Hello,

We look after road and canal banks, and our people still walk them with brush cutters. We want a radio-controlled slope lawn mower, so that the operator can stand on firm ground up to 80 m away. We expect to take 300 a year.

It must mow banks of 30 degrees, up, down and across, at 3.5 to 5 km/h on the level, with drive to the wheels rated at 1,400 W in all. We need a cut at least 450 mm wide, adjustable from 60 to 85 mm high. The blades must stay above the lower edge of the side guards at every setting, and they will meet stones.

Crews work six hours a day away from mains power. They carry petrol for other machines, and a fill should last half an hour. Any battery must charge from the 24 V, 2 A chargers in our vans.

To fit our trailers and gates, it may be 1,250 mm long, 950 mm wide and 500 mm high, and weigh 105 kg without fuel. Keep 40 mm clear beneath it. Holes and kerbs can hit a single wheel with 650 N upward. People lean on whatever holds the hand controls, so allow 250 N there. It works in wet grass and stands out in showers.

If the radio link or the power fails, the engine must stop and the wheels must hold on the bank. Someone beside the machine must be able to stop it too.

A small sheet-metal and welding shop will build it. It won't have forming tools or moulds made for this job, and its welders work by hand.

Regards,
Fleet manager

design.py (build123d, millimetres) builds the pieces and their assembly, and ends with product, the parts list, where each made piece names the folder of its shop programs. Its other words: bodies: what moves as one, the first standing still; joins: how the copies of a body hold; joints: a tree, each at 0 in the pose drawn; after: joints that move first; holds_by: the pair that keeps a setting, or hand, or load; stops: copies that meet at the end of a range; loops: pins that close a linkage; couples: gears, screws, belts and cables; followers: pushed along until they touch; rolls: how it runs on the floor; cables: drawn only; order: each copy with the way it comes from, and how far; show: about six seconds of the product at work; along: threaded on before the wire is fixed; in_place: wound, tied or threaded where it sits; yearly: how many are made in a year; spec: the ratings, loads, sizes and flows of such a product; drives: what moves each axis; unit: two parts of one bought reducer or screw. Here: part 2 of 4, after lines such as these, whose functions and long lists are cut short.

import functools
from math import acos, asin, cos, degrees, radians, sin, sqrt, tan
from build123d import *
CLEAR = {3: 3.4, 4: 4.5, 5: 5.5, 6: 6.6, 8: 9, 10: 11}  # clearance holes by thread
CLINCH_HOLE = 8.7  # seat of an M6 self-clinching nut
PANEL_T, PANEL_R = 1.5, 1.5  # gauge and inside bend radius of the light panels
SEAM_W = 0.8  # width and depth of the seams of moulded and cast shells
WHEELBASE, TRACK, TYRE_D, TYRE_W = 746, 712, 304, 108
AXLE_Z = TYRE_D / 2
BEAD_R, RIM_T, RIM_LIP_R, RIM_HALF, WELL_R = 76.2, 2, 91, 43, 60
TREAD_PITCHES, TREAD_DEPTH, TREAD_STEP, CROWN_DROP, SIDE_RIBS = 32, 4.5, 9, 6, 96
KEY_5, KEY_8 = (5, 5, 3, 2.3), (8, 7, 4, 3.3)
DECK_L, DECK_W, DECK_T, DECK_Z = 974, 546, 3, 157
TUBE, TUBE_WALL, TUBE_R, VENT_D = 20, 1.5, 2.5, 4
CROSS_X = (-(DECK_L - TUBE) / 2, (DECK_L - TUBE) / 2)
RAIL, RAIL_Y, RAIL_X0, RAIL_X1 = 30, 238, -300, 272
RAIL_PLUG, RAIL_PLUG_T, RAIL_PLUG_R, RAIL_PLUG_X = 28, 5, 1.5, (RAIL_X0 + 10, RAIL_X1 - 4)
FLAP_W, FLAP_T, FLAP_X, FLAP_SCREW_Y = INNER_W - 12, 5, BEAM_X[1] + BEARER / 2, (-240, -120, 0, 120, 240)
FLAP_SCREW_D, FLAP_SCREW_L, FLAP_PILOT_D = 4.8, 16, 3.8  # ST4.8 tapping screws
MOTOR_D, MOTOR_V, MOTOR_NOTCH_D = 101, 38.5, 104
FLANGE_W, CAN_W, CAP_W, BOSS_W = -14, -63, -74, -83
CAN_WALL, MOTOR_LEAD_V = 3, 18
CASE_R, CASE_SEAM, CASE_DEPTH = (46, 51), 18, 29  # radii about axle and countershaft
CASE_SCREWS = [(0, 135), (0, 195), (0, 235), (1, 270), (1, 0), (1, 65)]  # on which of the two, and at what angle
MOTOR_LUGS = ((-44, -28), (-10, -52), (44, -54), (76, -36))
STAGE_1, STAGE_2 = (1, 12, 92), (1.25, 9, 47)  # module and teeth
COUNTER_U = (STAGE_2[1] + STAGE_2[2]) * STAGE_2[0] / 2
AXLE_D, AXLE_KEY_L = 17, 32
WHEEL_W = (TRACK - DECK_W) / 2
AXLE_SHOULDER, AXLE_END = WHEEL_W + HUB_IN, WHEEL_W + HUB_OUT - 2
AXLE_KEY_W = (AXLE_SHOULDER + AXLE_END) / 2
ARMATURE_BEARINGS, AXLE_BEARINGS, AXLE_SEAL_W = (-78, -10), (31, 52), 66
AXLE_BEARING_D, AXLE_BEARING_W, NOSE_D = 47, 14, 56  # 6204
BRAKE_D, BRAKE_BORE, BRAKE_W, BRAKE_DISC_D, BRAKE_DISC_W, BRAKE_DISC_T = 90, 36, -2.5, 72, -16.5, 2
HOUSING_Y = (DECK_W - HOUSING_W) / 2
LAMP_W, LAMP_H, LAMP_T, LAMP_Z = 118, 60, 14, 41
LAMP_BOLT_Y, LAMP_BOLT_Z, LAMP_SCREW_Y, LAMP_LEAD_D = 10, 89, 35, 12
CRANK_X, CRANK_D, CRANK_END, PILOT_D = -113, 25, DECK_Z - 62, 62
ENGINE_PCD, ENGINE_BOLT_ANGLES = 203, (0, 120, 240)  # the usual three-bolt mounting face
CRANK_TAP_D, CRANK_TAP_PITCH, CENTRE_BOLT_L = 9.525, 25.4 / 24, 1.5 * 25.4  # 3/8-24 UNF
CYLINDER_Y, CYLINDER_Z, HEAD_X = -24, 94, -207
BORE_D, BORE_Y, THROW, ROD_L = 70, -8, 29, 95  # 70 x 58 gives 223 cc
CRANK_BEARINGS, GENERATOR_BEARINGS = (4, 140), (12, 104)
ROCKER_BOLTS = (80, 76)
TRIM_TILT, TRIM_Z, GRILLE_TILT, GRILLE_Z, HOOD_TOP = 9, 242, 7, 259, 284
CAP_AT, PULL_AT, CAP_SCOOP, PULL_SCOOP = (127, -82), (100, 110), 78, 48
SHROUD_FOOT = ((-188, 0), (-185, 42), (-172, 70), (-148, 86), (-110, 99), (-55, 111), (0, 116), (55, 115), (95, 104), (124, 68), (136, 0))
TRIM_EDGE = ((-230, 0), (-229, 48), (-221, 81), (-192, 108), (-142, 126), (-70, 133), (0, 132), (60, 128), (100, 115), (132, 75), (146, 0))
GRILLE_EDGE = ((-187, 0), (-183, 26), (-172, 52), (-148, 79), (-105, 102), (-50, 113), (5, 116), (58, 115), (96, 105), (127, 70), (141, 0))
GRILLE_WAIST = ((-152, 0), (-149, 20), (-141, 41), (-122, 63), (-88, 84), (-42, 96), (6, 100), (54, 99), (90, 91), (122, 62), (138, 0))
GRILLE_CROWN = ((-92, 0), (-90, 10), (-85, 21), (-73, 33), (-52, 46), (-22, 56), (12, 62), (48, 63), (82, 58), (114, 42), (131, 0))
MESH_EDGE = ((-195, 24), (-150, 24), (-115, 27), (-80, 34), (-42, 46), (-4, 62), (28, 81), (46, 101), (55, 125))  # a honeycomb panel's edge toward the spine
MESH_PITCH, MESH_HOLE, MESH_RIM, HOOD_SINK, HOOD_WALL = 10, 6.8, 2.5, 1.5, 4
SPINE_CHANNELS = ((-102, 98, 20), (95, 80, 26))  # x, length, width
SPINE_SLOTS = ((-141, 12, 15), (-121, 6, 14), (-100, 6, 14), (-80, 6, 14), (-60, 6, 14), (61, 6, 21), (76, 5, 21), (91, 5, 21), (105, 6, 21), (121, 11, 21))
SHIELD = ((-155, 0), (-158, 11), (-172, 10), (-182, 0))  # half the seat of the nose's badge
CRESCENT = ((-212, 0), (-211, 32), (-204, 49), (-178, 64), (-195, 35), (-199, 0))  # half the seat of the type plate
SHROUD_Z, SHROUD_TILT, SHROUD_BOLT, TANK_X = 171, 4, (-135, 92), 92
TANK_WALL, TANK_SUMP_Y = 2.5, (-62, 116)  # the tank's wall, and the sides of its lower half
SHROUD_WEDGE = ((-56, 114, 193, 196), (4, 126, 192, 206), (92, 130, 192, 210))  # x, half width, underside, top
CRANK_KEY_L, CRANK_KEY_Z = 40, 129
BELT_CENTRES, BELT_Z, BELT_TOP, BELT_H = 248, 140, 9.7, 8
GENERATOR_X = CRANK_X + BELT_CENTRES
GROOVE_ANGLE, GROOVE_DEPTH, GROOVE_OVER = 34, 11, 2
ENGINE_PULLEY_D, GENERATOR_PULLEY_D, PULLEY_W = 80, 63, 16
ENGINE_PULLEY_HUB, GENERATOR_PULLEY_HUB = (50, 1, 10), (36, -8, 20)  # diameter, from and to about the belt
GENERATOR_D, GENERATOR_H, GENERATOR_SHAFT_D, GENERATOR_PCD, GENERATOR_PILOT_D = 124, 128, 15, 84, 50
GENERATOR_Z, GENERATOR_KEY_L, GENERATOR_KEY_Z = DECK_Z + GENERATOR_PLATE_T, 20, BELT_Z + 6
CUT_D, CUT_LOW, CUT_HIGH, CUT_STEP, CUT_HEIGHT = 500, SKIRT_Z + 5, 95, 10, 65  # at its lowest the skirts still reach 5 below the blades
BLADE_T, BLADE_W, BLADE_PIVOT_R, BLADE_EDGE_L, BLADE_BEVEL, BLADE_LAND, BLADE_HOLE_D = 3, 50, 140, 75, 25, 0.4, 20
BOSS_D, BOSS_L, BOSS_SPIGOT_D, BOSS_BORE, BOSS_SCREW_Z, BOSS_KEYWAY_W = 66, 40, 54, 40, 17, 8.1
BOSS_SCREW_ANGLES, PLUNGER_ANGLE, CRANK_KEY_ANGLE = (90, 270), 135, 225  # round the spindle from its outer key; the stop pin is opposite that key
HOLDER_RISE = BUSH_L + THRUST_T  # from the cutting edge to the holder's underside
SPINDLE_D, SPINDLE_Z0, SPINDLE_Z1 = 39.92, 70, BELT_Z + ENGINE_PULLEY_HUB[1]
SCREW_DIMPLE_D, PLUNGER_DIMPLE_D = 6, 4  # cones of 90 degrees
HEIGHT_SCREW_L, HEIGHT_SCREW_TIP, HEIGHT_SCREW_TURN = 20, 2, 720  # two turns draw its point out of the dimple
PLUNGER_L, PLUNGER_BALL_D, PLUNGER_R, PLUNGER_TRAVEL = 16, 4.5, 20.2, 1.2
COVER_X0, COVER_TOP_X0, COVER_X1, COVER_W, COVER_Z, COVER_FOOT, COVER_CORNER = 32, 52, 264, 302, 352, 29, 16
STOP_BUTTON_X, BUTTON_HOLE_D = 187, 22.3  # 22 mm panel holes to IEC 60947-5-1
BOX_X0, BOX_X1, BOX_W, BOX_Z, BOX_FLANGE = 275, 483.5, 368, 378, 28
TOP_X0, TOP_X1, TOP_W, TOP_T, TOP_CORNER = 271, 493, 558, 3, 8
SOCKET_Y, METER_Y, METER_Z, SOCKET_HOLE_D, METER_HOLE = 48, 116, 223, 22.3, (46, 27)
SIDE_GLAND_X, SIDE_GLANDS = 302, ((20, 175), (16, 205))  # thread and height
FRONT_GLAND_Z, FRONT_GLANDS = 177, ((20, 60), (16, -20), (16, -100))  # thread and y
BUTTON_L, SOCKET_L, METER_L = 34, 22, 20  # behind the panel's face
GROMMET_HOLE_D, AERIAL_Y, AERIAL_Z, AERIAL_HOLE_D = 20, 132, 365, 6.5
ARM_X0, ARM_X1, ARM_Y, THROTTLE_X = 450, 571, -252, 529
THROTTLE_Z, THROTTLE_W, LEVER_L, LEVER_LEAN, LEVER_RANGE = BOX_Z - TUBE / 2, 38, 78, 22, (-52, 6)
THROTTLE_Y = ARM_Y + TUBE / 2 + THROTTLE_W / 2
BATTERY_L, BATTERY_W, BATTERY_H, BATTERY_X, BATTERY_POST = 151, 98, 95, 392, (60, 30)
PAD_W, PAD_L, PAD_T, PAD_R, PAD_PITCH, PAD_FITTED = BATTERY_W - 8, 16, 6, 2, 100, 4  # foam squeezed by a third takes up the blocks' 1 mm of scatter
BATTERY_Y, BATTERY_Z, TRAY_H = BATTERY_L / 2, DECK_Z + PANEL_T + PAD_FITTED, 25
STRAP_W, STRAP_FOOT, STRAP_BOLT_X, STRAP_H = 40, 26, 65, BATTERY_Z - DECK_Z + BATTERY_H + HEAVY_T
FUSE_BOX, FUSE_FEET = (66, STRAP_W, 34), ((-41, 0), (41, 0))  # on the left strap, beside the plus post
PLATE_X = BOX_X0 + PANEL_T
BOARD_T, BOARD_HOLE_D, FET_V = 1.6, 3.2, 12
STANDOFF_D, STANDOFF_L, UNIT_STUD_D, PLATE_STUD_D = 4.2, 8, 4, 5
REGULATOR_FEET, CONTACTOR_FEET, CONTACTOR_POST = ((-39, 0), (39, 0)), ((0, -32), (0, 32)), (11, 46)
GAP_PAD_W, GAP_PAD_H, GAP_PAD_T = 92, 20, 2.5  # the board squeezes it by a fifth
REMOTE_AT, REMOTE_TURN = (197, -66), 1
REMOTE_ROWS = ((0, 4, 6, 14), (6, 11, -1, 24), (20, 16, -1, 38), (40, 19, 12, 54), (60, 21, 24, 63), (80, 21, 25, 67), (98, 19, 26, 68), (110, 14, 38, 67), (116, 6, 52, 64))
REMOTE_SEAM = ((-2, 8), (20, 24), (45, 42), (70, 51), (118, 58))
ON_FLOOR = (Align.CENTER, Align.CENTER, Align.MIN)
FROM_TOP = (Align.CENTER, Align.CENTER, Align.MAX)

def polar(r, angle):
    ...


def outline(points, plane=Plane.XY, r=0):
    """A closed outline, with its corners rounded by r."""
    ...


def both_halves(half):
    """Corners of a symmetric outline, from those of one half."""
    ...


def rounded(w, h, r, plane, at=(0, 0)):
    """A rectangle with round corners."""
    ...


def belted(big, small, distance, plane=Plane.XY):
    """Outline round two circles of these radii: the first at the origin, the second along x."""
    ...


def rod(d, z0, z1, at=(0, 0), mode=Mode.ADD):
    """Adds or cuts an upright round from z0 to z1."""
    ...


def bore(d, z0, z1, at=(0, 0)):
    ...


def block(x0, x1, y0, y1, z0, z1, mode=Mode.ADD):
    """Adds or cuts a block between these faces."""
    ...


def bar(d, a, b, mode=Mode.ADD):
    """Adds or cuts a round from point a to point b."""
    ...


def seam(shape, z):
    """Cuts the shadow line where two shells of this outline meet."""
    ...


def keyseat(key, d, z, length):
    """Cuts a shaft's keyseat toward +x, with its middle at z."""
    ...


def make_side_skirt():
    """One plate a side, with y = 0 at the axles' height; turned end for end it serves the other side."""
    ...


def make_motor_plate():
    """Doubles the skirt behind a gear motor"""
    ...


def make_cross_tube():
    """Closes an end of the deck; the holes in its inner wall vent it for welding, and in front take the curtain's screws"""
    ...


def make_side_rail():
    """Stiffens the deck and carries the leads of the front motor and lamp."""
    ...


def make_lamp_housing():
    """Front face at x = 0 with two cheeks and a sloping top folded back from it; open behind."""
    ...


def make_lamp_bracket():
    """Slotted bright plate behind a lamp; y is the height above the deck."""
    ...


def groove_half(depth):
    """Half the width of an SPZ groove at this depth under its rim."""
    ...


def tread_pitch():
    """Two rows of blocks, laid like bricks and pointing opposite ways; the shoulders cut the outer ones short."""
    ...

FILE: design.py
def tyre_casing():
    """Section of the hollow casing, from bead to bead, with two ring ribs on each sidewall."""
    floor, half = TYRE_D / 2 - TREAD_DEPTH, TYRE_W / 2
    with BuildSketch(Plane.XZ) as section:
        with BuildLine():
            for s in (-1, 1):
                toe, heel, rib, shoulder = (BEAD_R, s * (RIM_HALF - 8)), (RIM_LIP_R + 1, s * (RIM_HALF + 6)), (floor - 24, s * (half - 1)), (floor - CROWN_DROP, s * (half - 3.5))
                Polyline(toe, (BEAD_R, s * RIM_HALF), (RIM_LIP_R - 3, s * RIM_HALF), (RIM_LIP_R + 1, s * (RIM_HALF + 3)), heel)
                ThreePointArc(heel, (113, s * half), rib)
                Polyline(rib, shoulder, (floor, s * 2 * TREAD_STEP), (floor, 0))
                ThreePointArc(toe, (108, s * (half - 6)), (floor - 27, s * (half - 6)))
                Polyline((floor - 27, s * (half - 6)), (floor - 14, s * (half - 9)), (floor - 7, s * 2 * TREAD_STEP), (floor - 7, 0))
        make_face()
        with Locations(*[(r, s * (half - under)) for r, under in ((99, 2.2), (122, 1.3)) for s in (-1, 1)]):
            Circle(1.3)
    return section.sketch


def make_tyre():
    """Turf tyre: chevron blocks across the crown, and fine ribs down both shoulders."""
    half = TYRE_W / 2
    with BuildPart() as ribs:
        for s in (-1, 1):
            extrude(outline([(126, s * (half - 3)), (126, s * (half - 0.4)), (140.5, s * (half - 2.4)), (140.5, s * (half - 5))], Plane.XZ), amount=1.5, both=True)
    casing, blocks = tyre_casing(), tread_pitch()
    with BuildPart() as tyre:
        revolve(casing, Axis.Z)
        with PolarLocations(0, SIDE_RIBS, 180 / SIDE_RIBS):
            add(ribs.part)
        with PolarLocations(0, TREAD_PITCHES):
            add(blocks)
    return tyre.part


# ---------------------------------------------------------------- bought: gear motor (z is outward from the skirt)

MOTOR_AXIS, COUNTER_AXIS = (0, MOTOR_V), (COUNTER_U, 0)


def pitch_d(stage, wheel):
    """A gear of the bought gearbox, drawn just inside its pitch circle."""
    return stage[0] * stage[wheel] - 0.6


def make_gear_case():
    """Die-cast case and its screwed lid, with the motor's front flange, four tapped lugs and the nose that carries the axle."""
    with BuildPart() as case:
        extrude(belted(*CASE_R, COUNTER_U), amount=CASE_DEPTH)
        fillet(case.edges().group_by(Axis.Z)[-1], 3)
        seam(belted(*CASE_R, COUNTER_U), CASE_SEAM)
        for k, angle in CASE_SCREWS:
            at = Vector(k * COUNTER_U, 0) + polar(CASE_R[k], angle)
            rod(11, 6, CASE_DEPTH - 4, (at.X, at.Y))
            rod(8, CASE_DEPTH - 4, CASE_DEPTH - 1, (at.X, at.Y))
        rod(44, 0, CASE_DEPTH - 4, MOTOR_AXIS)
        rod(MOTOR_D + 1, FLANGE_W, 0, MOTOR_AXIS)
        for u, v in MOTOR_LUGS:
            rod(18, 0, CASE_SEAM, (u, v))
            rod(14, 0, CASE_SEAM, (u * 0.88 + 2, v * 0.88))
        extrude(belted(36, 12, COUNTER_U, Plane.XY.offset(CASE_DEPTH)), amount=3)
        rod(18, 32, 41, COUNTER_AXIS)
        rod(NOSE_D, 32, AXLE_SHOULDER - 2)
        for u, v in MOTOR_LUGS:
            bore(8, 0, CASE_SEAM, (u, v))
        bore(pitch_d(STAGE_1, 2) + 4, 4, 15, COUNTER_AXIS)
        bore(pitch_d(STAGE_2, 2) + 4, 14, 30)
        bore(16, 14, 31, COUNTER_AXIS)
        bore(8.1, 0.8, 38.2, COUNTER_AXIS)
        bore(16, ARMATURE_BEARINGS[1], 15, MOTOR_AXIS)
        bore(26, FLANGE_W, ARMATURE_BEARINGS[1] + 8, MOTOR_AXIS)
        bore(AXLE_BEARING_D - 6, 29, AXLE_SHOULDER)
        bore(AXLE_BEARING_D, 29, AXLE_BEARINGS[0] + AXLE_BEARING_W)
        bore(AXLE_BEARING_D, AXLE_BEARINGS[1], AXLE_SHOULDER)
        with BuildSketch(Plane.XY.offset(FLANGE_W)):
            with Locations(MOTOR_AXIS):
                Circle(BRAKE_D / 2)
                Circle(BRAKE_BORE / 2, mode=Mode.SUBTRACT)
        extrude(amount=BRAKE_W - FLANGE_W, mode=Mode.SUBTRACT)
    return case.part


def make_motor_can():
    """Steel can with its four magnets."""
    with BuildPart() as can:
        rod(MOTOR_D, CAN_W, FLANGE_W, MOTOR_AXIS)
        bore(MOTOR_D - 2 * CAN_WALL, CAN_W, FLANGE_W, MOTOR_AXIS)
        with BuildSketch(Plane.XY.offset(-54)):
            with Locations(MOTOR_AXIS):
                Circle(MOTOR_D / 2 - 1)
                Circle(37, mode=Mode.SUBTRACT)
                for angle in (45, 135):
                    Rectangle(MOTOR_D, 14, rotation=angle, mode=Mode.SUBTRACT)
        extrude(amount=33)
    return can.part


def make_motor_cap():
    """Ribbed end cap with the rear bearing's seat, four brushes and the lead's outlet."""
    r = MOTOR_D / 2 + 0.5
    with BuildPart() as shell:
        section = [(0, BOSS_W), (14, BOSS_W), (15.5, CAP_W - 3), (r - 3, CAP_W), (r, CAP_W + 3), (r, CAN_W - 4), (r - 1, CAN_W - 4), (r - 1, CAN_W - 3), (r, CAN_W - 3), (r, CAN_W), (r - 4, CAN_W), (r - 6, CAP_W + 4), (13, CAP_W + 4), (13, ARMATURE_BEARINGS[0]), (7, ARMATURE_BEARINGS[0]), (7, BOSS_W + 3), (0, BOSS_W + 3)]
        revolve(outline(section, Plane.XZ), Axis.Z)
        rib = outline([(13, BOSS_W + 1.5), (r - 4, CAP_W - 1), (r - 4, CAP_W + 2), (13, CAP_W + 1)], Plane.XZ)
        for k in range(16):
            extrude(Rot(0, 0, 22.5 * k + 11.25) * rib, amount=0.9, both=True)
        with PolarLocations(24.2, 4, 45):  # brushes
            with Locations((0, 0, CAP_W + 3)):
                Box(20, 8, 13, align=ON_FLOOR)
        rod(11, BOSS_W + 1, CAP_W, (0, MOTOR_LEAD_V - MOTOR_V))
    with BuildPart() as cap:
        with Locations(MOTOR_AXIS):
            add(shell.part)
    return cap.part


def make_armature():
    """Shaft, commutator, wound stack and pinion"""
    with BuildPart() as armature:
        rod(10, ARMATURE_BEARINGS[0], 4)
        rod(14, ARMATURE_BEARINGS[0] + 8, ARMATURE_BEARINGS[1])
        rod(28, -68, -56)
        rod(60, -56, -20)
        rod(72, -53, -23)
        with PolarLocations(36, 16):
            with Locations((0, 0, -38)):
                Box(8, 2.5, 30, mode=Mode.SUBTRACT)
        rod(pitch_d(STAGE_1, 1), 4, 14)
    return armature.part


def make_brake_magnet():
    """Spring-applied brake in the motor's flange: ring magnet with its springs and pressure plate, and a counter plate on three posts"""
    under, over = BRAKE_DISC_W - 0.1, BRAKE_DISC_W + BRAKE_DISC_T + 0.1
    with BuildPart() as magnet:
        rod(BRAKE_D, over, BRAKE_W)
        rod(BRAKE_D, under - 2, under)
        for angle in (0, 120, 240):
            rod(7, under, over, polar(40.5, angle))
        bore(BRAKE_BORE, under - 2, BRAKE_W)
    return magnet.part


def make_countershaft():
    """First-stage wheel and second-stage pinion"""
    with BuildPart() as shaft:
        rod(8, 1, 38)
        rod(pitch_d(STAGE_1, 2), 5, 13)
        rod(pitch_d(STAGE_2, 1), 13, 30)
    return shaft.part


def make_axle():
    """Output shaft with the second-stage wheel, a keyseat and an M8 hole in its end"""
    with BuildPart() as axle:
        rod(pitch_d(STAGE_2, 2), 16, 29)
        rod(26, 29, AXLE_BEARINGS[0])
        rod(20, 29, AXLE_SHOULDER)
        rod(AXLE_D - 0.03, AXLE_SHOULDER, AXLE_END)
        chamfer(axle.edges().sort_by(Axis.Z)[-1], 0.5)
        keyseat(KEY_5, AXLE_D, AXLE_KEY_W, AXLE_KEY_L)
        bore(8, AXLE_END - 22, AXLE_END)
    return axle.part


def make_axle_seal():
    """Lip seal 20 x 47 x 6; its lip is drawn a little into the shaft"""
    with BuildPart() as seal:
        revolve(outline([(9.7, 0), (11.5, 0), (11.5, 4.2), (21.5, 4.2), (21.5, 0), (23.75, 0), (23.75, 6), (9.7, 6)], Plane.XZ), Axis.Z)
    return seal.part


def ring(inside, outside, width):
    """Washer, seal or sealed bearing, standing on z = 0."""
    with BuildPart() as part:
        rod(outside, 0, width)
        bore(inside, 0, width)
    return part.part


# ---------------------------------------------------------------- bought: engine (on its crankshaft and mounting face)

def hood_plane(z, tilt):
    """A plane that crosses the crankshaft at z and falls toward the nose."""
    return Plane((0, 0, z), x_dir=(cos(radians(tilt)), 0, sin(radians(tilt))), z_dir=(-sin(radians(tilt)), 0, cos(radians(tilt))))


def plan(half, plane, inset=0, toward=None, share=0):
    """A smooth symmetric outline through a half plan, drawn in by inset, or part of the way to another plan."""
    half = [(x + share * (u - x), y + share * (v - y)) for (x, y), (u, v) in zip(half, toward or half)]
    middle, length, width = (half[0][0] + half[-1][0]) / 2, (half[-1][0] - half[0][0]) / 2, max(y for _, y in half)
    half = [(middle + (x - middle) * (1 - inset / length), y * (1 - inset / width)) for x, y in half]
    with BuildSketch(plane) as shape:
        with BuildLine():
            for s in (-1, 1):
                add(Edge.make_spline([(x, s * y, 0) for x, y in half], [(0, s, 0), (0, -s, 0)], parameters=[0, 4, 7, 10, 14, 20, 26, 31, 35, 40, 46]))
        make_face()
    return shape.sketch


def scoop(at, d, z0):
    """Cuts a corner of the hood away round something d across."""
    with BuildSketch(Plane.XY.offset(z0)) as shape:
        with Locations((at[0] + 20, at[1] + (20 if at[1] > 0 else -20))):
            RectangleRounded(d + 40, d + 40, d / 2 - 8)
    extrude(shape.sketch, amount=HOOD_TOP, mode=Mode.SUBTRACT)


def pull_corner(z0):
    """Cuts the covers' corner back where the pull handle is parked."""
    x, y = PULL_AT
    extrude(outline([(x - 6, y + 30), (x - 6, y - 20), (x + 8, y - 22), (x + 26, y - 44), (x + 50, y - 90), (x + 50, y + 30)], Plane.XY.offset(z0)), amount=HOOD_TOP, dir=(0, 0, 1), mode=Mode.SUBTRACT)


def hood_dome(depth):
    """Right half of the grille's shape, this far under its skin."""
    base, waist, crown = hood_plane(GRILLE_Z, GRILLE_TILT), hood_plane(HOOD_TOP - 8, 4), hood_plane(HOOD_TOP, 1)
    with BuildPart() as dome:
        loft([plan(GRILLE_EDGE, base.offset(-depth / 4), 1.4 * depth), plan(GRILLE_WAIST, waist.offset(-0.8 * depth), depth), plan(GRILLE_CROWN, crown.offset(-depth), depth / 2)])
        split(bisect_by=Plane.XZ, keep=Keep.BOTTOM)
    return dome.part


def mesh_panel(inset):
    """Plan of the right honeycomb panel, from the spine out over the flank."""
    edge = [(x - inset / 2, y + inset) for x, y in MESH_EDGE]
    with BuildSketch() as panel:
        with BuildLine():
            Spline(*edge)
            Polyline(edge[-1], (edge[0][0], edge[-1][1]), edge[0])
        make_face()
    return panel.sketch


def mesh_cells():
    """Plan of that panel's holes, trimmed at its rim."""
    with BuildSketch() as cells:
        with Locations((-66, 68)):
            with HexLocations(MESH_PITCH / 2, 28, 10):
                RegularPolygon(MESH_HOLE / 2, 6, major_radius=False)
        add(mesh_panel(MESH_RIM), mode=Mode.INTERSECT)
        add(plan(GRILLE_EDGE, Plane.XY, HOOD_WALL + MESH_RIM), mode=Mode.INTERSECT)
    return cells.faces().filter_by(lambda cell: cell.area > MESH_HOLE ** 2 / 4)


def make_engine_grille():
    """Pale top cover over the recoil starter: two sunk honeycomb panels, slotted channels along its spine, and a walled scoop for the fuel cap."""
    under = Plane.XY.offset(TRIM_Z - 18)
    skin, floor, room, panel, cells = hood_dome(0), hood_dome(HOOD_SINK), hood_dome(HOOD_WALL), mesh_panel(0), mesh_cells()
    with BuildPart() as sunk:
        with BuildSketch(under):
            add(panel)
            for x, length, wide in SPINE_CHANNELS:
                with Locations((x, 0)):
                    RectangleRounded(length, wide, 2)
            add(outline(both_halves(SHIELD), r=2))
        extrude(amount=70)
        split(bisect_by=hood_plane(GRILLE_Z + 1.5, GRILLE_TILT))
        split(bisect_by=Plane.XZ, keep=Keep.BOTTOM)
        add(floor, mode=Mode.SUBTRACT)
    with BuildPart() as hollow:
        add(room)
        scoop((CAP_AT[0], -CAP_AT[1]), CAP_SCOOP + 2 * HOOD_WALL, TRIM_Z)
    with BuildPart() as grille:
        add(skin)
        with Locations(hood_plane(HOOD_TOP - 1, 1)):
            Cylinder(39, 2, arc_size=180, align=(Align.CENTER, Align.MIN, Align.MIN))  # the badge's seat
        add(hollow.part, mode=Mode.SUBTRACT)
        add(sunk.part, mode=Mode.SUBTRACT)
        with BuildSketch(under):
            add(cells)
            for r in (57, 65):
                with BuildLine(mode=Mode.PRIVATE):
                    slot = CenterArc((0, 0), r, 22, 46)
                SlotArc(slot, 3)
            with Locations(*[(x, 22) for x in (-70, -60, -50)]):
                SlotOverall(13, 3.5, rotation=50)
            for x, length, wide in SPINE_SLOTS:
                with Locations((x, 0)):
                    Rectangle(length, wide)
        extrude(amount=70, mode=Mode.SUBTRACT)
        mirror(about=Plane.XZ)
        scoop(CAP_AT, CAP_SCOOP, TRIM_Z)
        scoop(PULL_AT, PULL_SCOOP, TRIM_Z)
        pull_corner(TRIM_Z)
    return grille.part


def make_engine_trim():
    """Yellow band between shroud and grille, with a stepped brow that holds the type plate's seat."""
    levels = ((0, 0, 0), (0.2, 0, 0), (0.45, 0, 0.25), (0.7, 0, 0.36), (1, -2, 1))  # share of the height, inset, share of the way to the grille's edge
    with BuildPart() as band:
        loft([plan(TRIM_EDGE, hood_plane(TRIM_Z + up * (GRILLE_Z - TRIM_Z), TRIM_TILT + up * (GRILLE_TILT - TRIM_TILT)), inset, GRILLE_EDGE, share) for up, inset, share in levels], ruled=True)
    with BuildPart() as seat:
        extrude(outline(both_halves(CRESCENT), Plane.XY.offset(218)), amount=30, dir=(0, 0, 1))
        add(Pos(0, 0, -1) * band.part, mode=Mode.SUBTRACT)
    with BuildPart() as hollow:
        extrude(plan(GRILLE_EDGE, hood_plane(TRIM_Z - 10, GRILLE_TILT), 7), amount=40)
        scoop(CAP_AT, CAP_SCOOP + 2 * HOOD_WALL, TRIM_Z)
    with BuildPart() as trim:
        add(band.part)
        add([seat.part, hollow.part], mode=Mode.SUBTRACT)
        scoop(CAP_AT, CAP_SCOOP, 266)
        rod(70, 250, 266, CAP_AT)  # half a cup round the filler neck
        bore(62, 255, HOOD_TOP, CAP_AT)
        bore(43, TRIM_Z, HOOD_TOP, CAP_AT)
        extrude(outline([(100, -125), (165, -125), (165, -45), (150, -45)], Plane.XY.offset(TRIM_Z)), amount=40, dir=(0, 0, 1), mode=Mode.SUBTRACT)
        pull_corner(TRIM_Z)
    return max(trim.solids(), key=lambda s: s.volume)


def make_engine_shroud():
    """Black fan housing: it flares up from a bolted lip to the trim, with vents in its nose and a wedge and a pocket on each flank."""
    with BuildPart() as shroud:
        loft([plan(SHROUD_FOOT, hood_plane(SHROUD_Z, SHROUD_TILT)), plan(SHROUD_FOOT, hood_plane(207, 6.5), 0, TRIM_EDGE, 0.35), plan(TRIM_EDGE, hood_plane(TRIM_Z, TRIM_TILT), 4)])
        for s in (-1, 1):
            loft([outline([(-28, s * 90), (92, s * 90), (92, s * 127), (-28, s * 113)], Plane.XY.offset(z)) for z in (180, 198)] + [outline([(20, s * 90), (92, s * 90), (92, s * 127), (20, s * 117)], Plane.XY.offset(211))], ruled=True)
            loft([outline([(s * 100, z0), (s * y, z0 + 1), (s * y, z1 - 1), (s * 100, z1 + 4)], Plane.YZ.offset(x)) for x, y, z0, z1 in SHROUD_WEDGE], ruled=True)
            extrude(rounded(28, 20, 4, Plane.XY.offset(205), (78, s * 112)), amount=42)
            extrude(rounded(34, 30, 3, Plane.XZ.offset(-s * 131), (61, 228)), amount=15, both=True, mode=Mode.SUBTRACT)
            with Locations((SHROUD_BOLT[0], s * (SHROUD_BOLT[1] + 7), 171)):
                Sphere(14, rotation=(-45 * s, 0, 90 * s), mode=Mode.SUBTRACT)
        extrude(plan(SHROUD_FOOT, hood_plane(SHROUD_Z, SHROUD_TILT), -3), amount=3)
        with Locations(hood_plane(SHROUD_Z, SHROUD_TILT)):
            with Locations(*[(SHROUD_BOLT[0], s * SHROUD_BOLT[1]) for s in (-1, 1)]):
                Cylinder(8, 3, align=ON_FLOOR)
                Cylinder(4.5, 8, align=ON_FLOOR)
        block(TANK_X, 160, -140, 140, 160, 238, Mode.SUBTRACT)  # room of the tank
        bore(190, 150, 226)  # room of the flywheel
        bore(72, 230, HOOD_TOP, CAP_AT)
        pull_corner(230)
        block(80, PULL_AT[0] + 20, PULL_AT[1] - 22, PULL_AT[1] + 2, 218, 236)  # rope guide
        for y in (-30, -15, 0, 15, 30):
            block(-230, -176, y - 4, y + 4, 172, 196, Mode.SUBTRACT)
    return max(shroud.solids(), key=lambda s: s.volume)


def make_fuel_tank():
    """1.5 litre tank behind the fan housing, with its filler neck."""
    with BuildPart() as tank:
        block(TANK_X, 161, -130, 76, 172, 236)
        block(TANK_X, 161, *TANK_SUMP_Y, 104, 172)
        fillet(tank.edges().filter_by(lambda e: e.center().X > 93), 11)
        add(offset(tank.part, amount=-TANK_WALL, mode=Mode.PRIVATE), mode=Mode.SUBTRACT)
        rod(42, 234, 257, CAP_AT)
        bore(36, 225, 257, CAP_AT)
    return tank.part


def make_fuel_cap():
    with BuildPart() as cap:
        rod(57, 257, 276, CAP_AT)
        fillet(cap.edges().sort_by(Axis.Z)[-1], 4)
        with Locations((*CAP_AT, 266)):
            with PolarLocations(36, 8):
                Cylinder(10, 24, mode=Mode.SUBTRACT)
        bore(34, 275, 276, CAP_AT)
    return cap.part


def make_pull_handle():
    """Red starter grip, parked upright on its rope guide."""
    x, y = PULL_AT
    with BuildPart() as handle:
        grip = [(x + 6, 236), (x + 19, 236), (x + 22, 258), (x + 13, 281), (x + 4, 288), (x - 18, 291), (x - 19, 282), (x - 3, 275), (x + 3, 258)]
        extrude(outline(grip, Plane.XZ.offset(10 - y), 3), amount=8, both=True)
        for z in (246, 253, 260, 267, 274):
            block(x + 15 - max(0, z - 258) / 2.5, x + 24, y - 14, y - 6, z, z + 2.5, Mode.SUBTRACT)
    return handle.part


@functools.cache
def make_engine_block():
    """Sump with three tapped feet and a pilot, ribbed crankcase, finned cylinder and head."""
    with BuildPart() as engine:
        rod(216, 0, 14)
        rod(PILOT_D - 0.4, -6, 0)
        revolve(outline([(0, 14), (100, 14), (97, 52), (103, 52), (103, 62), (86, 64), (83, 150), (0, 150)], Plane.XZ), Axis.Z)
        rod(196, 150, 182)
        bore(178, 164, 182)
        for angle in ENGINE_BOLT_ANGLES:
            rod(28, 0, 30, polar(ENGINE_PCD / 2, angle))
        with PolarLocations(101, 12, 15):
            with Locations((0, 0, 14)):
                Box(12, 4, 38, align=ON_FLOOR)
        for angle in (45, 80, 115, 245, 280, 315):
            rod(16, 40, 72, polar(99, angle))
            rod(9, 64, 150, polar(85, angle))
        for x in range(-146, -104, 9):
            extrude(rounded(112, 104, 14, Plane.YZ.offset(x), (-10, CYLINDER_Z)), amount=3)
        extrude(rounded(94, 92, 10, Plane.YZ.offset(HEAD_X), (CYLINDER_Y, CYLINDER_Z)), amount=58)
        for z in range(54, 140, 10):
            block(HEAD_X + 12, -152, 0, 40, z, z + 3)
        block(HEAD_X + 22, -90, -62, 20, 138, 170)  # seat of the shroud's nose
        bar(26, (-176, 20, CYLINDER_Z), (-176, 62, CYLINDER_Z))  # exhaust port
        extrude(rounded(44, 46, 8, Plane.XZ.offset(-62), (-176, CYLINDER_Z)), amount=10)  # and its flange
        block(70, TANK_X, -30, 30, 112, 150)  # seat of the tank
        block(TANK_X, 130, -130, 130, 100, 190, Mode.SUBTRACT)
        bore(148, 20, 140)  # the crankcase's room, the cylinder's bore and the bearings' seats
        bar(BORE_D + 6, (-54, BORE_Y, CYLINDER_Z), (-152, BORE_Y, CYLINDER_Z))
        bar(BORE_D, (-54, BORE_Y, CYLINDER_Z), (-153, BORE_Y, CYLINDER_Z), Mode.SUBTRACT)
        bore(30.06, -6, 164)
        for z in CRANK_BEARINGS:
            bore(62, z, z + 16)
        for angle in ENGINE_BOLT_ANGLES:
            bore(8, 0, 24, polar(ENGINE_PCD / 2, angle))
        split(bisect_by=hood_plane(SHROUD_Z, SHROUD_TILT), keep=Keep.BOTTOM)
    return engine.part


def make_crankshaft():
    """25 mm keyed end tapped 3/8-24 UNF, crank webs and pin, and the flywheel with its fan"""
    end, shoulder = CRANK_END - DECK_Z, BELT_Z + ENGINE_PULLEY_HUB[2] - DECK_Z
    with BuildPart() as crank:
        rod(CRANK_D - 0.03, end, shoulder)
        chamfer(crank.edges().sort_by(Axis.Z)[0], 0.5)
        keyseat(KEY_8, CRANK_D, CRANK_KEY_Z - DECK_Z, CRANK_KEY_L)
        rod(30, shoulder, 70)
        rod(44, 20.2, 30)
        for z in (64, 108):
            extrude(belted(46, 22, THROW, Plane.XY.offset(z)), amount=16)
        rod(30, 80, 108, (THROW, 0))
        rod(30, 124, 190)
        rod(44, 130, 139.8)
        rod(170, 182, 200)
        with PolarLocations(68, 16):
            with Locations((0, 0, 200)):
                Box(32, 2.5, 20, align=ON_FLOOR)
        bore(CRANK_TAP_D, end, end + 28)
    return crank.part


def make_connecting_rod():
    """From the crank pin along x to the piston's pin"""
    with BuildPart() as link:
        extrude(belted(12, 8, ROD_L), amount=7, both=True)
        rod(42, -13.8, 13.8)
        rod(26, -10, 10, (ROD_L, 0))
        bore(30.08, -14, 14)
        bore(18.08, -10, 10, (ROD_L, 0))
    return link.part


def make_piston():
    """About its upright pin, with the crown toward -x and three ring grooves"""
    r = BORE_D / 2 - 0.05
    grooves = [p for x in (-19, -15, -11) for p in ((x, r), (x, r - 3), (x + 1.5, r - 3), (x + 1.5, r))]
    with BuildPart() as piston:
        revolve(outline([(-23, 0), (-23, r), *grooves, (17, r), (17, r - 3), (11, r - 4), (11, 0)]), Axis.X)
        block(-16, 17, -25, 25, -10.5, 10.5, Mode.SUBTRACT)
        rod(18, -11, 11)
    return piston.part


def make_rocker_cover():
    """Bright pressed cover with a turned-up rim, a stepped dome and four flange bolts."""
    centre = (CYLINDER_Y, CYLINDER_Z)
    with BuildPart() as cover:
        for rim, start, depth, mode in ((0, 0, 5.5, Mode.ADD), (1.5, 3, 2.5, Mode.SUBTRACT)):
            with BuildSketch(Plane.YZ.offset(HEAD_X - start)):
                with Locations(centre):
                    RectangleRounded(88 - 2 * rim, 92 - 2 * rim, 10)
                    with GridLocations(*ROCKER_BOLTS, 2, 2):
                        Circle(10 - rim)
            extrude(amount=-depth, mode=mode)
        with BuildSketch(Plane.YZ.offset(HEAD_X - 3)):
            with Locations(centre):
                with GridLocations(*ROCKER_BOLTS, 2, 2):
                    Circle(6.5)
        extrude(amount=-1.5)
        with BuildSketch(Plane.YZ.offset(HEAD_X - 3)):
            with Locations(centre):
                with GridLocations(*ROCKER_BOLTS, 2, 2):
                    RegularPolygon(5.5, 6)
        extrude(amount=-6)
        octagon = [(u * a, v * b) for u, v in ((1, 1), (-1, 1), (-1, -1), (1, -1)) for a, b in ((37, 24), (22, 43))[::u * v]]
        loft([outline([(centre[0] + k * u, centre[1] + k * v) for u, v in octagon], Plane.YZ.offset(HEAD_X - out), 8 * k) for out, k in ((3, 1), (13, 0.99), (14.5, 0.94), (23, 0.92), (29, 0.85), (32, 0.7))], ruled=True)
    return cover.part


def make_plug_cap():
    """Shielded spark plug cap, standing beside the rocker cover."""
    with BuildPart() as cap:
        rod(18, 104, 148, (-213, 43))
        fillet(cap.edges().sort_by(Axis.Z)[0], 4)
        bar(12, (-213, 43, 112), (-201, 23, 112))
        block(HEAD_X, -150, -80, 23, 40, 140, Mode.SUBTRACT)
    return cap.part


def make_plug_boot():
    """Rubber boot and the lead that goes into the shroud."""
    with BuildPart() as boot:
        rod(20, 148, 153, (-213, 43))
        rod(14, 153, 166, (-213, 43))
        bar(7, (-213, 43, 161), (-196, 20, 168))
        bar(7, (-198, 21, 170), (-196, 14, 146))
    return boot.part


def make_muffler():
    with BuildPart() as muffler:
        block(-224, -104, 66, 146, 58, 140)
        fillet(muffler.edges(), 12)
        block(-227, -101, 78, 81, 55, 143)  # its crimped seam
        extrude(rounded(54, 40, 10, Plane.XZ.offset(-62), (-176, CYLINDER_Z)), amount=-5)
        bar(14, (-164, 140, 100), (-164, 152, 100))  # seat of the guard
    return muffler.part


def make_muffler_guard():
    """Pressed guard, open below and toward the engine, with a step on top and two columns of slots in front."""
    with BuildPart() as guard:
        block(-234, -94, 76, 154, 38, 151)
        fillet(guard.edges().filter_by(lambda e: e.center().Y > 77 and e.center().Z > 39), 12)
        with BuildSketch(Plane.XZ.offset(-76)):
            with Locations((-164, 132.5)):
                RectangleRounded(138, 40, 13)
        extrude(amount=-58)
        with BuildPart(mode=Mode.SUBTRACT) as room:
            block(-232, -96, 70, 152, 30, 149)
            fillet(room.edges().filter_by(lambda e: e.center().Y > 71 and e.center().Z > 31), 10)
        with BuildSketch(Plane.YZ.offset(-235)):
            with Locations((108, 88)):
                with GridLocations(27, 9, 2, 10):
                    SlotOverall(22, 4.5)
        extrude(amount=4, mode=Mode.SUBTRACT)
        with BuildSketch(Plane.XZ.offset(-155)):
            with Locations((-164, 88)):
                with GridLocations(64, 12, 2, 7):
                    SlotOverall(36, 4.5)
        extrude(amount=4, mode=Mode.SUBTRACT)
    return guard.part


def make_air_filter():
    """Filter box on the left flank: stepped base, rimmed lid with a bevelled face, and two latches on top."""
    with BuildPart() as box:
        extrude(outline([(-221, -87), (-188, -87), (-150, -108), (-88, -124), (-88, -150), (-221, -150)], Plane.XY.offset(72), 5), amount=96, dir=(0, 0, 1))
        extrude(outline([(-213, -118), (-150, -118), (-96, -132), (-96, -144), (-213, -144)], Plane.XY.offset(168), 4), amount=3, dir=(0, 0, 1))
        levels = ((140, 134, 104, 122), (148, 136, 112, 125), (152, 143, 119, 127), (166, 143, 119, 127), (170, 137, 112, 126), (182, 135, 108, 125), (192, 126, 94, 121))
        loft([rounded(w, h, 9, Plane.XZ.offset(out), (-155, z)) for out, w, h, z in levels], ruled=True)
        for x in (-198, -127):
            block(x - 13, x + 13, -156, -138, 172, 190)
    return box.part


def make_breather_hose():
    """From the filter box's back to the crankcase."""
    with BuildPart() as hose:
        with BuildLine() as path:
            FilletPolyline((-88, -131, 157), (-46, -131, 157), (-36, -122, 118), (-17, -78, 112), radius=12)
        with BuildSketch(Plane(path.line @ 0, z_dir=path.line % 0)):
            Circle(3.5)
        sweep()
        add(make_engine_block(), mode=Mode.SUBTRACT)
    return hose.part


def make_carburettor():
    """Carburettor with float bowl and choke stud, between the head and the filter box."""
    with BuildPart() as carb:
        bar(34, (-176, -71, 100), (-176, -108, 100))
        rod(40, 46, 70, (-172, -94))
        rod(14, 68, 90, (-172, -84))
        bar(8, (-176, -82, 100), (-226, -82, 100))
        bar(9, (-226, -78, 100), (-226, -112, 100))
        add(make_air_filter(), mode=Mode.SUBTRACT)
    return carb.part


def make_governor_plate():
    """Throttle control plate with its cable clamp, the governor arm and link, and the cover of the ignition's earthing switch."""
    with BuildPart() as plate:
        extrude(outline([(-82, 146), (-16, 146), (-8, 84), (-24, 72), (-62, 78), (-70, 112), (-82, 116)], Plane.XZ.offset(152), 3), amount=2, dir=(0, -1, 0))
        block(-74, -58, -153, -62, 143, 146)
        block(-24, -16, -156, -148, 120, 152)
        block(-66, -4, -170, -153, 88, 91)
        block(-18, 2, -172, -158, 76, 90)
        for x, z in ((-46, 126), (-72, 132), (-36, 102), (-58, 99)):
            bar(10, (x, -153, z), (x, -162, z))
        extrude(outline([(-146, 54), (-142, 54), (-140, 96), (-108, 124), (-108, 150), (-111, 150), (-111, 126), (-144, 98)], Plane.YZ.offset(22)), amount=10, dir=(1, 0, 0))
        bar(10, (27, -152, 59), (27, -90, 59))
        bar(2.5, (27, -109.5, 146), (-68, -109.5, 145))
        block(40, 110, -112, -109, 122, 170)
        block(30, 56, -111, -109, 134, 142)
        bar(7, (70, -112, 156), (104, -112, 156))
        bar(10, (48, -111, 148), (48, -117, 148))
        add(make_engine_block(), mode=Mode.SUBTRACT)
    return max(plate.solids(), key=lambda s: s.volume)


# ---------------------------------------------------------------- bought: generator, belt, throttle, lamps, radio

def make_generator():
    """Permanent-magnet alternator standing on its face, with a band of cooling ribs and four tapped holes."""
    r = GENERATOR_D / 2
    with BuildPart() as generator:
        revolve(outline([(0, 0), (r, 0), (r, 24), (r - 5, 24), (r - 5, 42), (r, 42), (r, 50), (r - 2, 50), (r - 2, GENERATOR_H - 14), (r, GENERATOR_H - 14), (r, GENERATOR_H - 6), (r - 8, GENERATOR_H), (0, GENERATOR_H)], Plane.XZ), Axis.Z)
        with PolarLocations(r - 3.2, 30):
            with Locations((0, 0, 24)):
                Box(6, 5, 18, align=ON_FLOOR)
        rod(GENERATOR_PILOT_D, -1.5, 0)
        rod(14, GENERATOR_H, GENERATOR_H + 8, (30, 0))  # the lead's outlet
        bore(17.06, -1.5, GENERATOR_H - 8)
        bore(72, 24, GENERATOR_H - 24)
        for z in GENERATOR_BEARINGS:
            bore(40, z, z + 12)
        for k in range(4):
            bore(6, 0, 14, polar(GENERATOR_PCD / 2, 45 + 90 * k))
    return generator.part


def make_generator_rotor():
    """Magnet rotor on its keyed 15 mm shaft"""
    shoulder = BELT_Z + GENERATOR_PULLEY_HUB[2] - GENERATOR_Z
    with BuildPart() as rotor:
        rod(GENERATOR_SHAFT_D - 0.03, BELT_Z + GENERATOR_PULLEY_HUB[1] - GENERATOR_Z, shoulder)
        keyseat(KEY_5, GENERATOR_SHAFT_D, GENERATOR_KEY_Z - GENERATOR_Z, GENERATOR_KEY_L)
        rod(17, shoulder, GENERATOR_H - 8.2)
        rod(22, 24.1, GENERATOR_H - 24.1)
        rod(70, 30, GENERATOR_H - 30)
    return rotor.part


def make_belt():
    """SPZ belt round both pulleys, about the crankshaft"""
    big, small = ENGINE_PULLEY_D / 2 + GROOVE_OVER, GENERATOR_PULLEY_D / 2 + GROOVE_OVER
    with BuildPart() as belt:
        path = belted(big, small, BELT_CENTRES).wire()
        top, root = groove_half(0), groove_half(BELT_H)
        sweep(outline([(-big, -top), (-big, top), (BELT_H - big, root), (BELT_H - big, -root)], Plane.XZ), path, is_frenet=False)
    return belt.part


def make_throttle_body():
    """Friction quadrant about its bolt (along y), with the lever's slot in a raised band, and a nose for the cable."""
    half = THROTTLE_W / 2
    with BuildPart() as body:
        with BuildSketch(Plane.XZ) as side:
            with BuildLine():
                ThreePointArc((-34, 16), (2, 33), (42, 10))
                ThreePointArc((42, 10), (38, -16), (20, -27))
                Polyline((20, -27), (-34, -24), (-44, -8), (-44, 8), (-34, 8), (-34, 16))
            make_face()
        extrude(amount=half, both=True)
        revolve(outline([(0, -half), (36, -half), (46, 5 - half), (46, half - 5), (36, half), (0, half)]), Axis.Y, mode=Mode.INTERSECT)
        with BuildSketch(Plane.XZ):
            offset(side.sketch_local, 2)
        extrude(amount=7, both=True)
        block(-72, -30, 8 - half, half - 8, -8, 8)
        with BuildSketch(Plane.XZ):
            Circle(14.2)
            swing = [polar(60, 90 - LEVER_LEAN - a) for a in (LEVER_RANGE[1], 0, LEVER_RANGE[0] / 2, LEVER_RANGE[0])]
            Polygon((0, 0), *swing, align=None)
            for a in LEVER_RANGE:
                Rectangle(60, 9, align=(Align.MIN, Align.CENTER), rotation=90 - LEVER_LEAN - a)
        extrude(amount=1.5, both=True, mode=Mode.SUBTRACT)
        bar(CLEAR[6], (0, -half, 0), (0, half, 0), Mode.SUBTRACT)
    return body.part


def make_throttle_lever():
    """Steel lever with its T grip, upright."""
    with BuildPart() as lever:
        with BuildSketch(Plane.XZ):
            Circle(14)
            Rectangle(9, LEVER_L - 20, align=(Align.CENTER, Align.MIN))
            Circle(3.1, mode=Mode.SUBTRACT)
        extrude(amount=1.5, both=True)
        loft([rounded(14, 10, 3, Plane.XY.offset(LEVER_L - 30)), rounded(13, 20, 3, Plane.XY.offset(LEVER_L - 2))])
        with BuildPart() as grip:
            bar(15, (0, -28, LEVER_L), (0, 28, LEVER_L))
            fillet(grip.edges().filter_by(GeomType.CIRCLE), 3)
    return lever.part

def make_lamp_body():
    """LED lamp's clear body on its back plate, with two reflector cups below and two M4 inserts behind."""
    with BuildPart() as lamp:
        extrude(rounded(LAMP_W, LAMP_H, 6, Plane.XY), amount=LAMP_T)
        fillet(lamp.edges().group_by(Axis.Z)[-1], 2)
        seam(rounded(LAMP_W, LAMP_H, 6, Plane.XY), 4)
        extrude(rounded(LAMP_W - 8, 29, 2, Plane.XY.offset(LAMP_T - 4), (0, 10)), amount=4, mode=Mode.SUBTRACT)
        for x in (-27, 27):
            loft([rounded(22, 6, 1, Plane.XY.offset(LAMP_T - 6), (x, -17)), rounded(51, 16, 1, Plane.XY.offset(LAMP_T), (x, -17))], mode=Mode.SUBTRACT)
            rod(5, LAMP_T - 6, LAMP_T - 2, (x, -17))
        for x in (-LAMP_SCREW_Y, LAMP_SCREW_Y):
            bore(4, 0, 8.5, (x, 0))
    return lamp.part


def make_lamp_lens():
    with BuildPart() as lens:
        extrude(rounded(LAMP_W - 8, 29, 2, Plane.XY.offset(LAMP_T - 4), (0, 10)), amount=6)
        chamfer(lens.edges().group_by(Axis.Z)[-1], 1)
    return lens.part


REMOTE_STEP = BOX_Z + TOP_T - COVER_Z


def remote_shape(inset):
    """The transmitter's form, drawn in from both flanks."""
    with BuildPart() as shape:
        for x, half, z0, z1 in REMOTE_ROWS:
            with BuildSketch(Plane.YZ.offset(x)):
                with Locations((0, (z0 + z1) / 2)):
                    RectangleRounded(2 * (half - inset), z1 - z0, 0.9 * min(half - inset, (z1 - z0) / 2))
        loft()
    return shape.part


@functools.cache
def make_transmitter():
    """One-hand transmitter in two shells, with its stub aerial; tail and chin are flat where it lies."""
    with BuildPart() as gap:
        extrude(outline([*REMOTE_SEAM, *[(x, z + SEAM_W) for x, z in REMOTE_SEAM[::-1]]], Plane.XZ), amount=30, both=True)
        add(remote_shape(SEAM_W), mode=Mode.SUBTRACT)
    with BuildPart() as remote:
        add(remote_shape(0))
        add(gap.part, mode=Mode.SUBTRACT)
        block(-5, 130, -30, 30, -10, 0, Mode.SUBTRACT)
        block(TOP_X0 - REMOTE_AT[0] - 3, 130, -30, 30, 0, REMOTE_STEP, Mode.SUBTRACT)
        extrude(outline([(30, 53), (66, 62), (104, 64), (104, 80), (30, 80)], Plane.XZ), amount=30, both=True, mode=Mode.SUBTRACT)
        rod(7, 56, 90, (110, 0))
    return remote.part


def make_transmitter_keys():
    """Its red thumb stick on a collar, and its key pad."""
    with BuildPart() as keys:
        rod(10, 60, 73, (88, 0))
        rod(17, 73, 79, (88, 0))
        fillet(keys.edges().sort_by(Axis.Z)[-1], 2)
        with Locations((88, 0, 62)):
            Cone(13, 8, 7, align=ON_FLOOR)
        extrude(outline([(46, 55), (66, 60), (88, 61), (88, 64), (66, 63), (46, 58)], Plane.XZ), amount=2, both=True)
        for x, y, z in ((50, 0, 59.5), (59, -5, 62), (59, 5, 62), (69, -5, 64), (69, 5, 64)):
            rod(8, z - 6, z, (x, y))
        add(make_transmitter(), mode=Mode.SUBTRACT)
    return keys.part


# ---------------------------------------------------------------- bought: electrical parts (a panel's face is z = 0)

def make_button_body():
    """22 mm push button: collar and threaded barrel, with its terminals at the back."""
    with BuildPart() as button:
        rod(28, 0, 10)
        rod(25, 10, 15)
        rod(22, -16, 0)
        rod(19, -BUTTON_L, -16)
        bore(22, 12, 15)
    return button.part


def make_button_bezel():
    with BuildPart() as bezel:
        rod(29, 10, 18)
        chamfer(bezel.edges().sort_by(Axis.Z)[-1], 1.5)
        bore(25, 10, 15)
        bore(22, 15, 18)
    return bezel.part


def make_button_cap():
    with BuildPart() as cap:
        rod(22, 12, 19)
        fillet(cap.edges().sort_by(Axis.Z)[-1], 1.5)
    return cap.part


def make_stop_body():
    """22 mm latching stop button: collar and threaded barrel, with its terminals at the back."""
    with BuildPart() as button:
        rod(27, 0, 7)
        rod(22, -16, 0)
        rod(19, -BUTTON_L, -16)
    return button.part


def make_stop_knob():
    with BuildPart() as knob:
        rod(29, 10, 19)
        fillet(knob.edges().sort_by(Axis.Z)[-1], 3)
        rod(20, 7, 10)
    return knob.part


def make_charging_socket():
    """Panel socket with a hinged rubber cap."""
    with BuildPart() as socket:
        rod(40, 0, 3)
        extrude(rounded(28, 30, 5, Plane.XY.offset(3)), amount=8)
        block(-20, -12, -6, 6, 3, 9)
        rod(22, -SOCKET_L, 0)
    return socket.part


def make_battery_meter():
    """Snap-in panel meter."""
    w, h = METER_HOLE
    with BuildPart() as meter:
        extrude(rounded(w + 6, h + 7, 2, Plane.XY), amount=4)
        block(-w / 2 + 3, w / 2 - 3, -h / 2 + 3, h / 2 - 3, 2.5, 4, Mode.SUBTRACT)
        block(-w / 2 + 0.2, w / 2 - 0.2, -h / 2 + 0.2, h / 2 - 0.2, -METER_L, 0)
        for s in (-1, 1):
            extrude(outline([(s * (w / 2 - 1), -PANEL_T), (s * (w / 2 + 0.6), -PANEL_T), (s * (w / 2 - 1), -10)], Plane.XZ), amount=5, both=True)
    return meter.part


def make_battery():
    """Sealed lead-acid block with two bolt posts at its +y end"""
    with BuildPart() as battery:
        extrude(rounded(BATTERY_W, BATTERY_L, 4, Plane.XY), amount=BATTERY_H)
        for x in (-BATTERY_POST[1], BATTERY_POST[1]):
            rod(12, BATTERY_H, BATTERY_H + 6, (x, BATTERY_POST[0]))
    return battery.part


def footed(w, h, feet):
    """The 3 mm foot of a unit that is nutted to M4 studs."""
    extrude(rounded(w, h, 4, Plane.XY), amount=3)
    for at in feet:
        bore(CLEAR[4], 0, 3, at)


def make_regulator():
    """Finned rectifier-regulator with a terminal block at each end"""
    with BuildPart() as regulator:
        footed(92, 68, REGULATOR_FEET)
        block(-31, 31, -34, 34, 3, 16)
        with Locations((0, 0, 16)):
            with GridLocations(8.4, 0, 8, 1):
                Box(3, 68, 12, align=ON_FLOOR)
        for y in (-34, 24):
            block(-31, 31, y, y + 10, 16, 28)
    return regulator.part


def make_contactor():
    """Sealed contactor with two main posts"""
    apart, top = CONTACTOR_POST
    with BuildPart() as contactor:
        footed(52, 76, CONTACTOR_FEET)
        rod(52, 3, top - 8)
        for x in (-apart, apart):
            rod(8, top - 8, top, (x, 0))
    return contactor.part


def make_fuse_holder():
    """Battery fuse box: two strip fuses and two blade fuses on one bar, under a snap-on lid"""
    length, width, height = FUSE_BOX
    with BuildPart() as holder:
        footed(96, width, FUSE_FEET)
        extrude(rounded(length, width, 4, Plane.XY), amount=height)
        fillet(holder.edges().group_by(Axis.Z)[-1], 2)
    return holder.part


def make_receiver():
    """Six-channel receiver"""
    with BuildPart() as receiver:
        extrude(rounded(24, 44, 2, Plane.XY), amount=14)
    return receiver.part


def make_aerial():
    """Stub aerial on a threaded bulkhead stem."""
    with BuildPart() as aerial:
        rod(11, 0, 9)
        fillet(aerial.edges().sort_by(Axis.Z)[-1], 3)
        rod(6, -8, 0)
    return aerial.part


def make_gap_pad():
    """Silicone heat pad"""
    with BuildPart() as pad:
        Box(GAP_PAD_W, GAP_PAD_H, GAP_PAD_T, align=ON_FLOOR)
    return pad.part


def make_grommet():
    """Split rubber grommet; its hole passes a motor's plug"""
    with BuildPart() as grommet:
        rod(GROMMET_HOLE_D + 2.5, -PANEL_T - 1.5, 2)
        bore(GROMMET_HOLE_D + 2.5, -PANEL_T, 0)
        rod(GROMMET_HOLE_D, -PANEL_T, 0)
        bore(8, -PANEL_T - 2, 2)
        block(-0.1, 0.1, 0, GROMMET_HOLE_D, -PANEL_T - 2, 2, Mode.SUBTRACT)
    return grommet.part


# ---------------------------------------------------------------- standard parts

HEXAGON = {4: (7, 2.8, 3.2, 5), 5: (8, 3.5, 4.7, 6.2), 6: (10, 4, 5.2, 7), 8: (13, 5.3, 6.8, 9.2), 10: (16, 6.4, 8.4, 11.4), CRANK_TAP_D: (14.3, 6, 0, 0)}  # flats, head, nut, lock nut


def hexagon(flats, height):
    """Adds a chamfered hexagon on z = 0."""
    with BuildSketch() as shape:
        RegularPolygon(flats / 2, 6, major_radius=False)
    extrude(shape.sketch, amount=height)
    edge = flats * 0.06
    revolve(outline([(0, 0), (flats, 0), (flats, height - 9 * edge), (flats / 2, height), (0, height)] if height > 9 * edge else [(0, 0), (flats / 2 + height / 0.6, 0), (flats / 2, height), (0, height)], Plane.XZ), Axis.Z, mode=Mode.INTERSECT)


@functools.cache
def make_bolt(d, length):
    with BuildPart() as bolt:
        hexagon(*HEXAGON[d][:2])
        rod(d, -length, 0)
        chamfer(bolt.edges().sort_by(Axis.Z)[0], 0.6)
    return bolt.part


@functools.cache
def make_lock_nut(d):
    flats, _, height, overall = HEXAGON[d]
    with BuildPart() as nut:
        hexagon(flats, height)
        rod(0.88 * flats, height, overall)
        bore(d, 0, overall)
    return nut.part


def make_pan_screw(d, length):
    head_d, head_h = {3: (5.6, 2.4), 4: (8, 3.1), FLAP_SCREW_D: (9.1, 4)}[d]
    with BuildPart() as screw:
        rod(head_d, 0, head_h)
        fillet(screw.edges().sort_by(Axis.Z)[-1], head_h / 2)
        rod(d, -length, 0)
        with Locations((0, 0, head_h)):
            for angle in (0, 90):
                Box(d, d / 4, head_h / 2, align=FROM_TOP, rotation=(0, 0, angle), mode=Mode.SUBTRACT)
    return screw.part


def make_set_screw(d, length, tip=None):
    """With a flat point, or a cone that ends in a flat as wide as tip."""
    with BuildPart() as screw:
        rod(d, -length, 0)
        chamfer(screw.edges().sort_by(Axis.Z)[0], (d - tip) / 2 if tip else 0.6)
        with BuildSketch():
            RegularPolygon(d / 4, 6, major_radius=False)
        extrude(amount=-min(0.39 * length, 5), mode=Mode.SUBTRACT)
    return screw.part


def make_plunger_body():
    """M8 ball plunger with its nose on z = 0; its spring is inside"""
    with BuildPart() as body:
        with Locations((0, 0, PLUNGER_L)):
            add(make_set_screw(8, PLUNGER_L))
        bore(PLUNGER_BALL_D + 0.1, 0, PLUNGER_BALL_D + 1)
    return body.part


def make_plunger_ball():
    with BuildPart() as ball:
        Sphere(PLUNGER_BALL_D / 2)
    return ball.part


def make_sunk_screw(d, length, head_d):
    with BuildPart() as screw:
        rod(d, -length, 0)
        chamfer(screw.edges().sort_by(Axis.Z)[0], 1)
        Cone(d / 2, head_d / 2, (head_d - d) / 2, align=FROM_TOP)
        with BuildSketch():
            RegularPolygon(0.3 * d, 6, major_radius=False)
        extrude(amount=-0.44 * d, mode=Mode.SUBTRACT)
    return screw.part


def make_thin_nut(d, height):
    with BuildPart() as nut:
        hexagon(HEXAGON[d][0], height)
        bore(d, 0, height)
    return nut.part


def make_spring_pin(d, length, wall):
    """ISO 8752 slotted pin as its hole closes it, with the slit toward -x."""
    with BuildPart() as pin:
        rod(d, 0, length)
        chamfer(pin.edges().filter_by(GeomType.CIRCLE), d / 10)
        bore(d - 2 * wall, 0, length)
        block(-d, 0, -wall / 4, wall / 4, 0, length, Mode.SUBTRACT)
    return pin.part


def make_key(key, d, length):
    """DIN 6885 A key as it lies in a shaft of diameter d, toward +x."""
    with BuildPart() as part:
        with BuildSketch(Plane.YZ.offset(d / 2 - key[2])):
            SlotOverall(length, key[0], rotation=90)
        extrude(amount=key[1])
    return part.part


def make_clinch_nut():
    with BuildPart() as nut:
        rod(11, 0, 4)
        rod(CLINCH_HOLE, -0.9, 0)
        bore(6, -0.9, 4)
    return nut.part


def make_stud(d, length):
    with BuildPart() as stud:
        rod(d, 0, length)
        chamfer(stud.edges().sort_by(Axis.Z)[-1], 0.5)
    return stud.part


GLAND_SIZES = {16: (19, 21.2, 23, 4), 20: (24, 25, 25, 8)}  # flats, dome, height, bore of the insert


def make_gland(d):
    """Split gland: its halves close round a lead whose plug has passed the bare hole."""
    flats, dome, height, through = GLAND_SIZES[d]
    with BuildPart() as gland:
        rod(dome, 5.5, height)
        fillet(gland.edges().sort_by(Axis.Z)[-1], 3)
        with BuildSketch():
            RegularPolygon(flats / 2, 6, major_radius=False)
        extrude(amount=3.5)
        rod(d, -8, 6)
        bore(through, -8, height)
    return gland.part


def make_panel_nut(d, flats, height):
    with BuildPart() as nut:
        with BuildSketch():
            RegularPolygon(flats / 2, 6, major_radius=False)
            Circle(d / 2, mode=Mode.SUBTRACT)
        extrude(amount=height)
    return nut.part


# ---------------------------------------------------------------- places

FLIP = Rot(180, 0, 0)
SIDES = (-1, 1)
CORNERS = [(x, s) for s in SIDES for x in (-WHEELBASE / 2, WHEELBASE / 2)]
CORNER_NAMES = ("front left", "rear left", "front right", "rear right")


def outward(s):
    """Turns z out of the left (-1) or right (1) side, with y up."""
    return Rot(0, 0, 90 + 90 * s) * Rot(90, 0, 0)


def facing(x, way):
    """A wall across the machine at x, with z pointing to the rear (1) or the front (-1) and y up."""
    return Location(Plane((x, 0, 0), x_dir=(0, way, 0), z_dir=(way, 0, 0)))


MOTORS = [Pos(x, s * DECK_W / 2, AXLE_Z) * outward(s) for x, s in CORNERS]
WHEELS = [motor * Pos(0, 0, WHEEL_W) for motor in MOTORS]
ENGINE = Pos(CRANK_X, 0, DECK_Z)
BIG_END = ENGINE * Pos(THROW, 0, CYLINDER_Z) * Rot(0, 0, 180 - degrees(asin(BORE_Y / ROD_L)))
PISTON = Pos((BIG_END * Pos(ROD_L, 0)).position)
SPINDLE = Pos(CRANK_X, 0, SPINDLE_Z0) * Rot(0, 0, -CRANK_KEY_ANGLE)
CUTTER = Pos(CRANK_X, 0, CUT_HEIGHT + HOLDER_RISE)
BOSS = CUTTER * Rot(0, 0, -CRANK_KEY_ANGLE)
PIVOTS = [Pos(CRANK_X, 0, CUT_HEIGHT) * Rot(0, 0, a) * Pos(BLADE_PIVOT_R, 0, 0) for a in (0, 180)]
*HEIGHT_SCREWS, PLUNGER, STOP_PIN = [BOSS * Rot(0, 0, a) * Pos(0, 0, BOSS_SCREW_Z) * Rot(0, 90, 0) for a in (*BOSS_SCREW_ANGLES, PLUNGER_ANGLE, 180)]  # z points out from the axis
HEIGHT_SCREW_R = (SPINDLE_D - SCREW_DIMPLE_D + HEIGHT_SCREW_TIP) / 2 + HEIGHT_SCREW_L
BALL = PLUNGER * Pos(0, 0, (SPINDLE_D - PLUNGER_DIMPLE_D) / 2 + PLUNGER_BALL_D / sqrt(2))
FLAP = facing(FLAP_X, 1)
CURTAIN = facing(CROSS_X[0] + TUBE / 2, 1)
FUSES = Pos(BATTERY_X, -BATTERY_Y, DECK_Z + STRAP_H)
GENERATOR = Pos(GENERATOR_X, 0, GENERATOR_Z)
LAMPS = [Pos(0, s * HOUSING_Y, DECK_Z) * facing(-DECK_L / 2, -1) for s in SIDES]
PANEL = facing(BOX_X1 + PANEL_T, 1)
FRONT_WALL = facing(BOX_X0, -1)
PLATE = facing(PLATE_X, 1)
BOARD_X = PLATE_X + STANDOFF_L + BOARD_T
THROTTLE = Pos(THROTTLE_X, THROTTLE_Y, THROTTLE_Z)
STOP_BUTTON = Pos(STOP_BUTTON_X, 0, COVER_Z)
REMOTE = Pos(*REMOTE_AT, COVER_Z) * Rot(0, 0, REMOTE_TURN)
GLANDS = {d: [Pos(SIDE_GLAND_X, s * BOX_W / 2, z) * outward(s) for size, z in SIDE_GLANDS if size == d for s in SIDES]
          + [FRONT_WALL * Pos(-y, FRONT_GLAND_Z) for size, y in FRONT_GLANDS if size == d] for d in GLAND_SIZES}
BEHIND = Pos(0, 0, -PANEL_T) * FLIP  # from a fitting's face to its nut
WASHER_T, WHEEL_WASHER_T = 1.6, 4
PADS = [*[Pos(BATTERY_X, s * BATTERY_Y + e * PAD_PITCH / 2, DECK_Z + PANEL_T) for s in SIDES for e in SIDES],
        *[Pos(BATTERY_X, s * (BATTERY_L + PAD_FITTED), DECK_Z + TRAY_H - PAD_L / 2) * outward(-s) for s in SIDES]]
RAIL_PLUGS = [Location(Plane((x - s * RAIL_PLUG_T / 2, s * RAIL_Y, DECK_Z + RAIL / 2), x_dir=(0, s, 0), z_dir=(s, 0, 0))) for s in SIDES for x in RAIL_PLUG_X]

if __name__ == "__main__":
    skirt, motor_plate, cross_tube, rail, housing, bracket = make_side_skirt(), make_motor_plate(), make_cross_tube(), make_side_rail(), make_lamp_housing(), make_lamp_bracket()
    gear_case, can, cap, armature, countershaft, axle = make_gear_case(), make_motor_can(), make_motor_cap(), make_armature(), make_countershaft(), make_axle()
    small_bearing, big_bearing, seal, axle_key = ring(10.04, 26, 8), ring(20.04, AXLE_BEARING_D, AXLE_BEARING_W), make_axle_seal(), make_key(KEY_5, AXLE_D, AXLE_KEY_L)
    crank_bearing, generator_bearing = ring(30.04, 62, 16), ring(17.04, 40, 12)
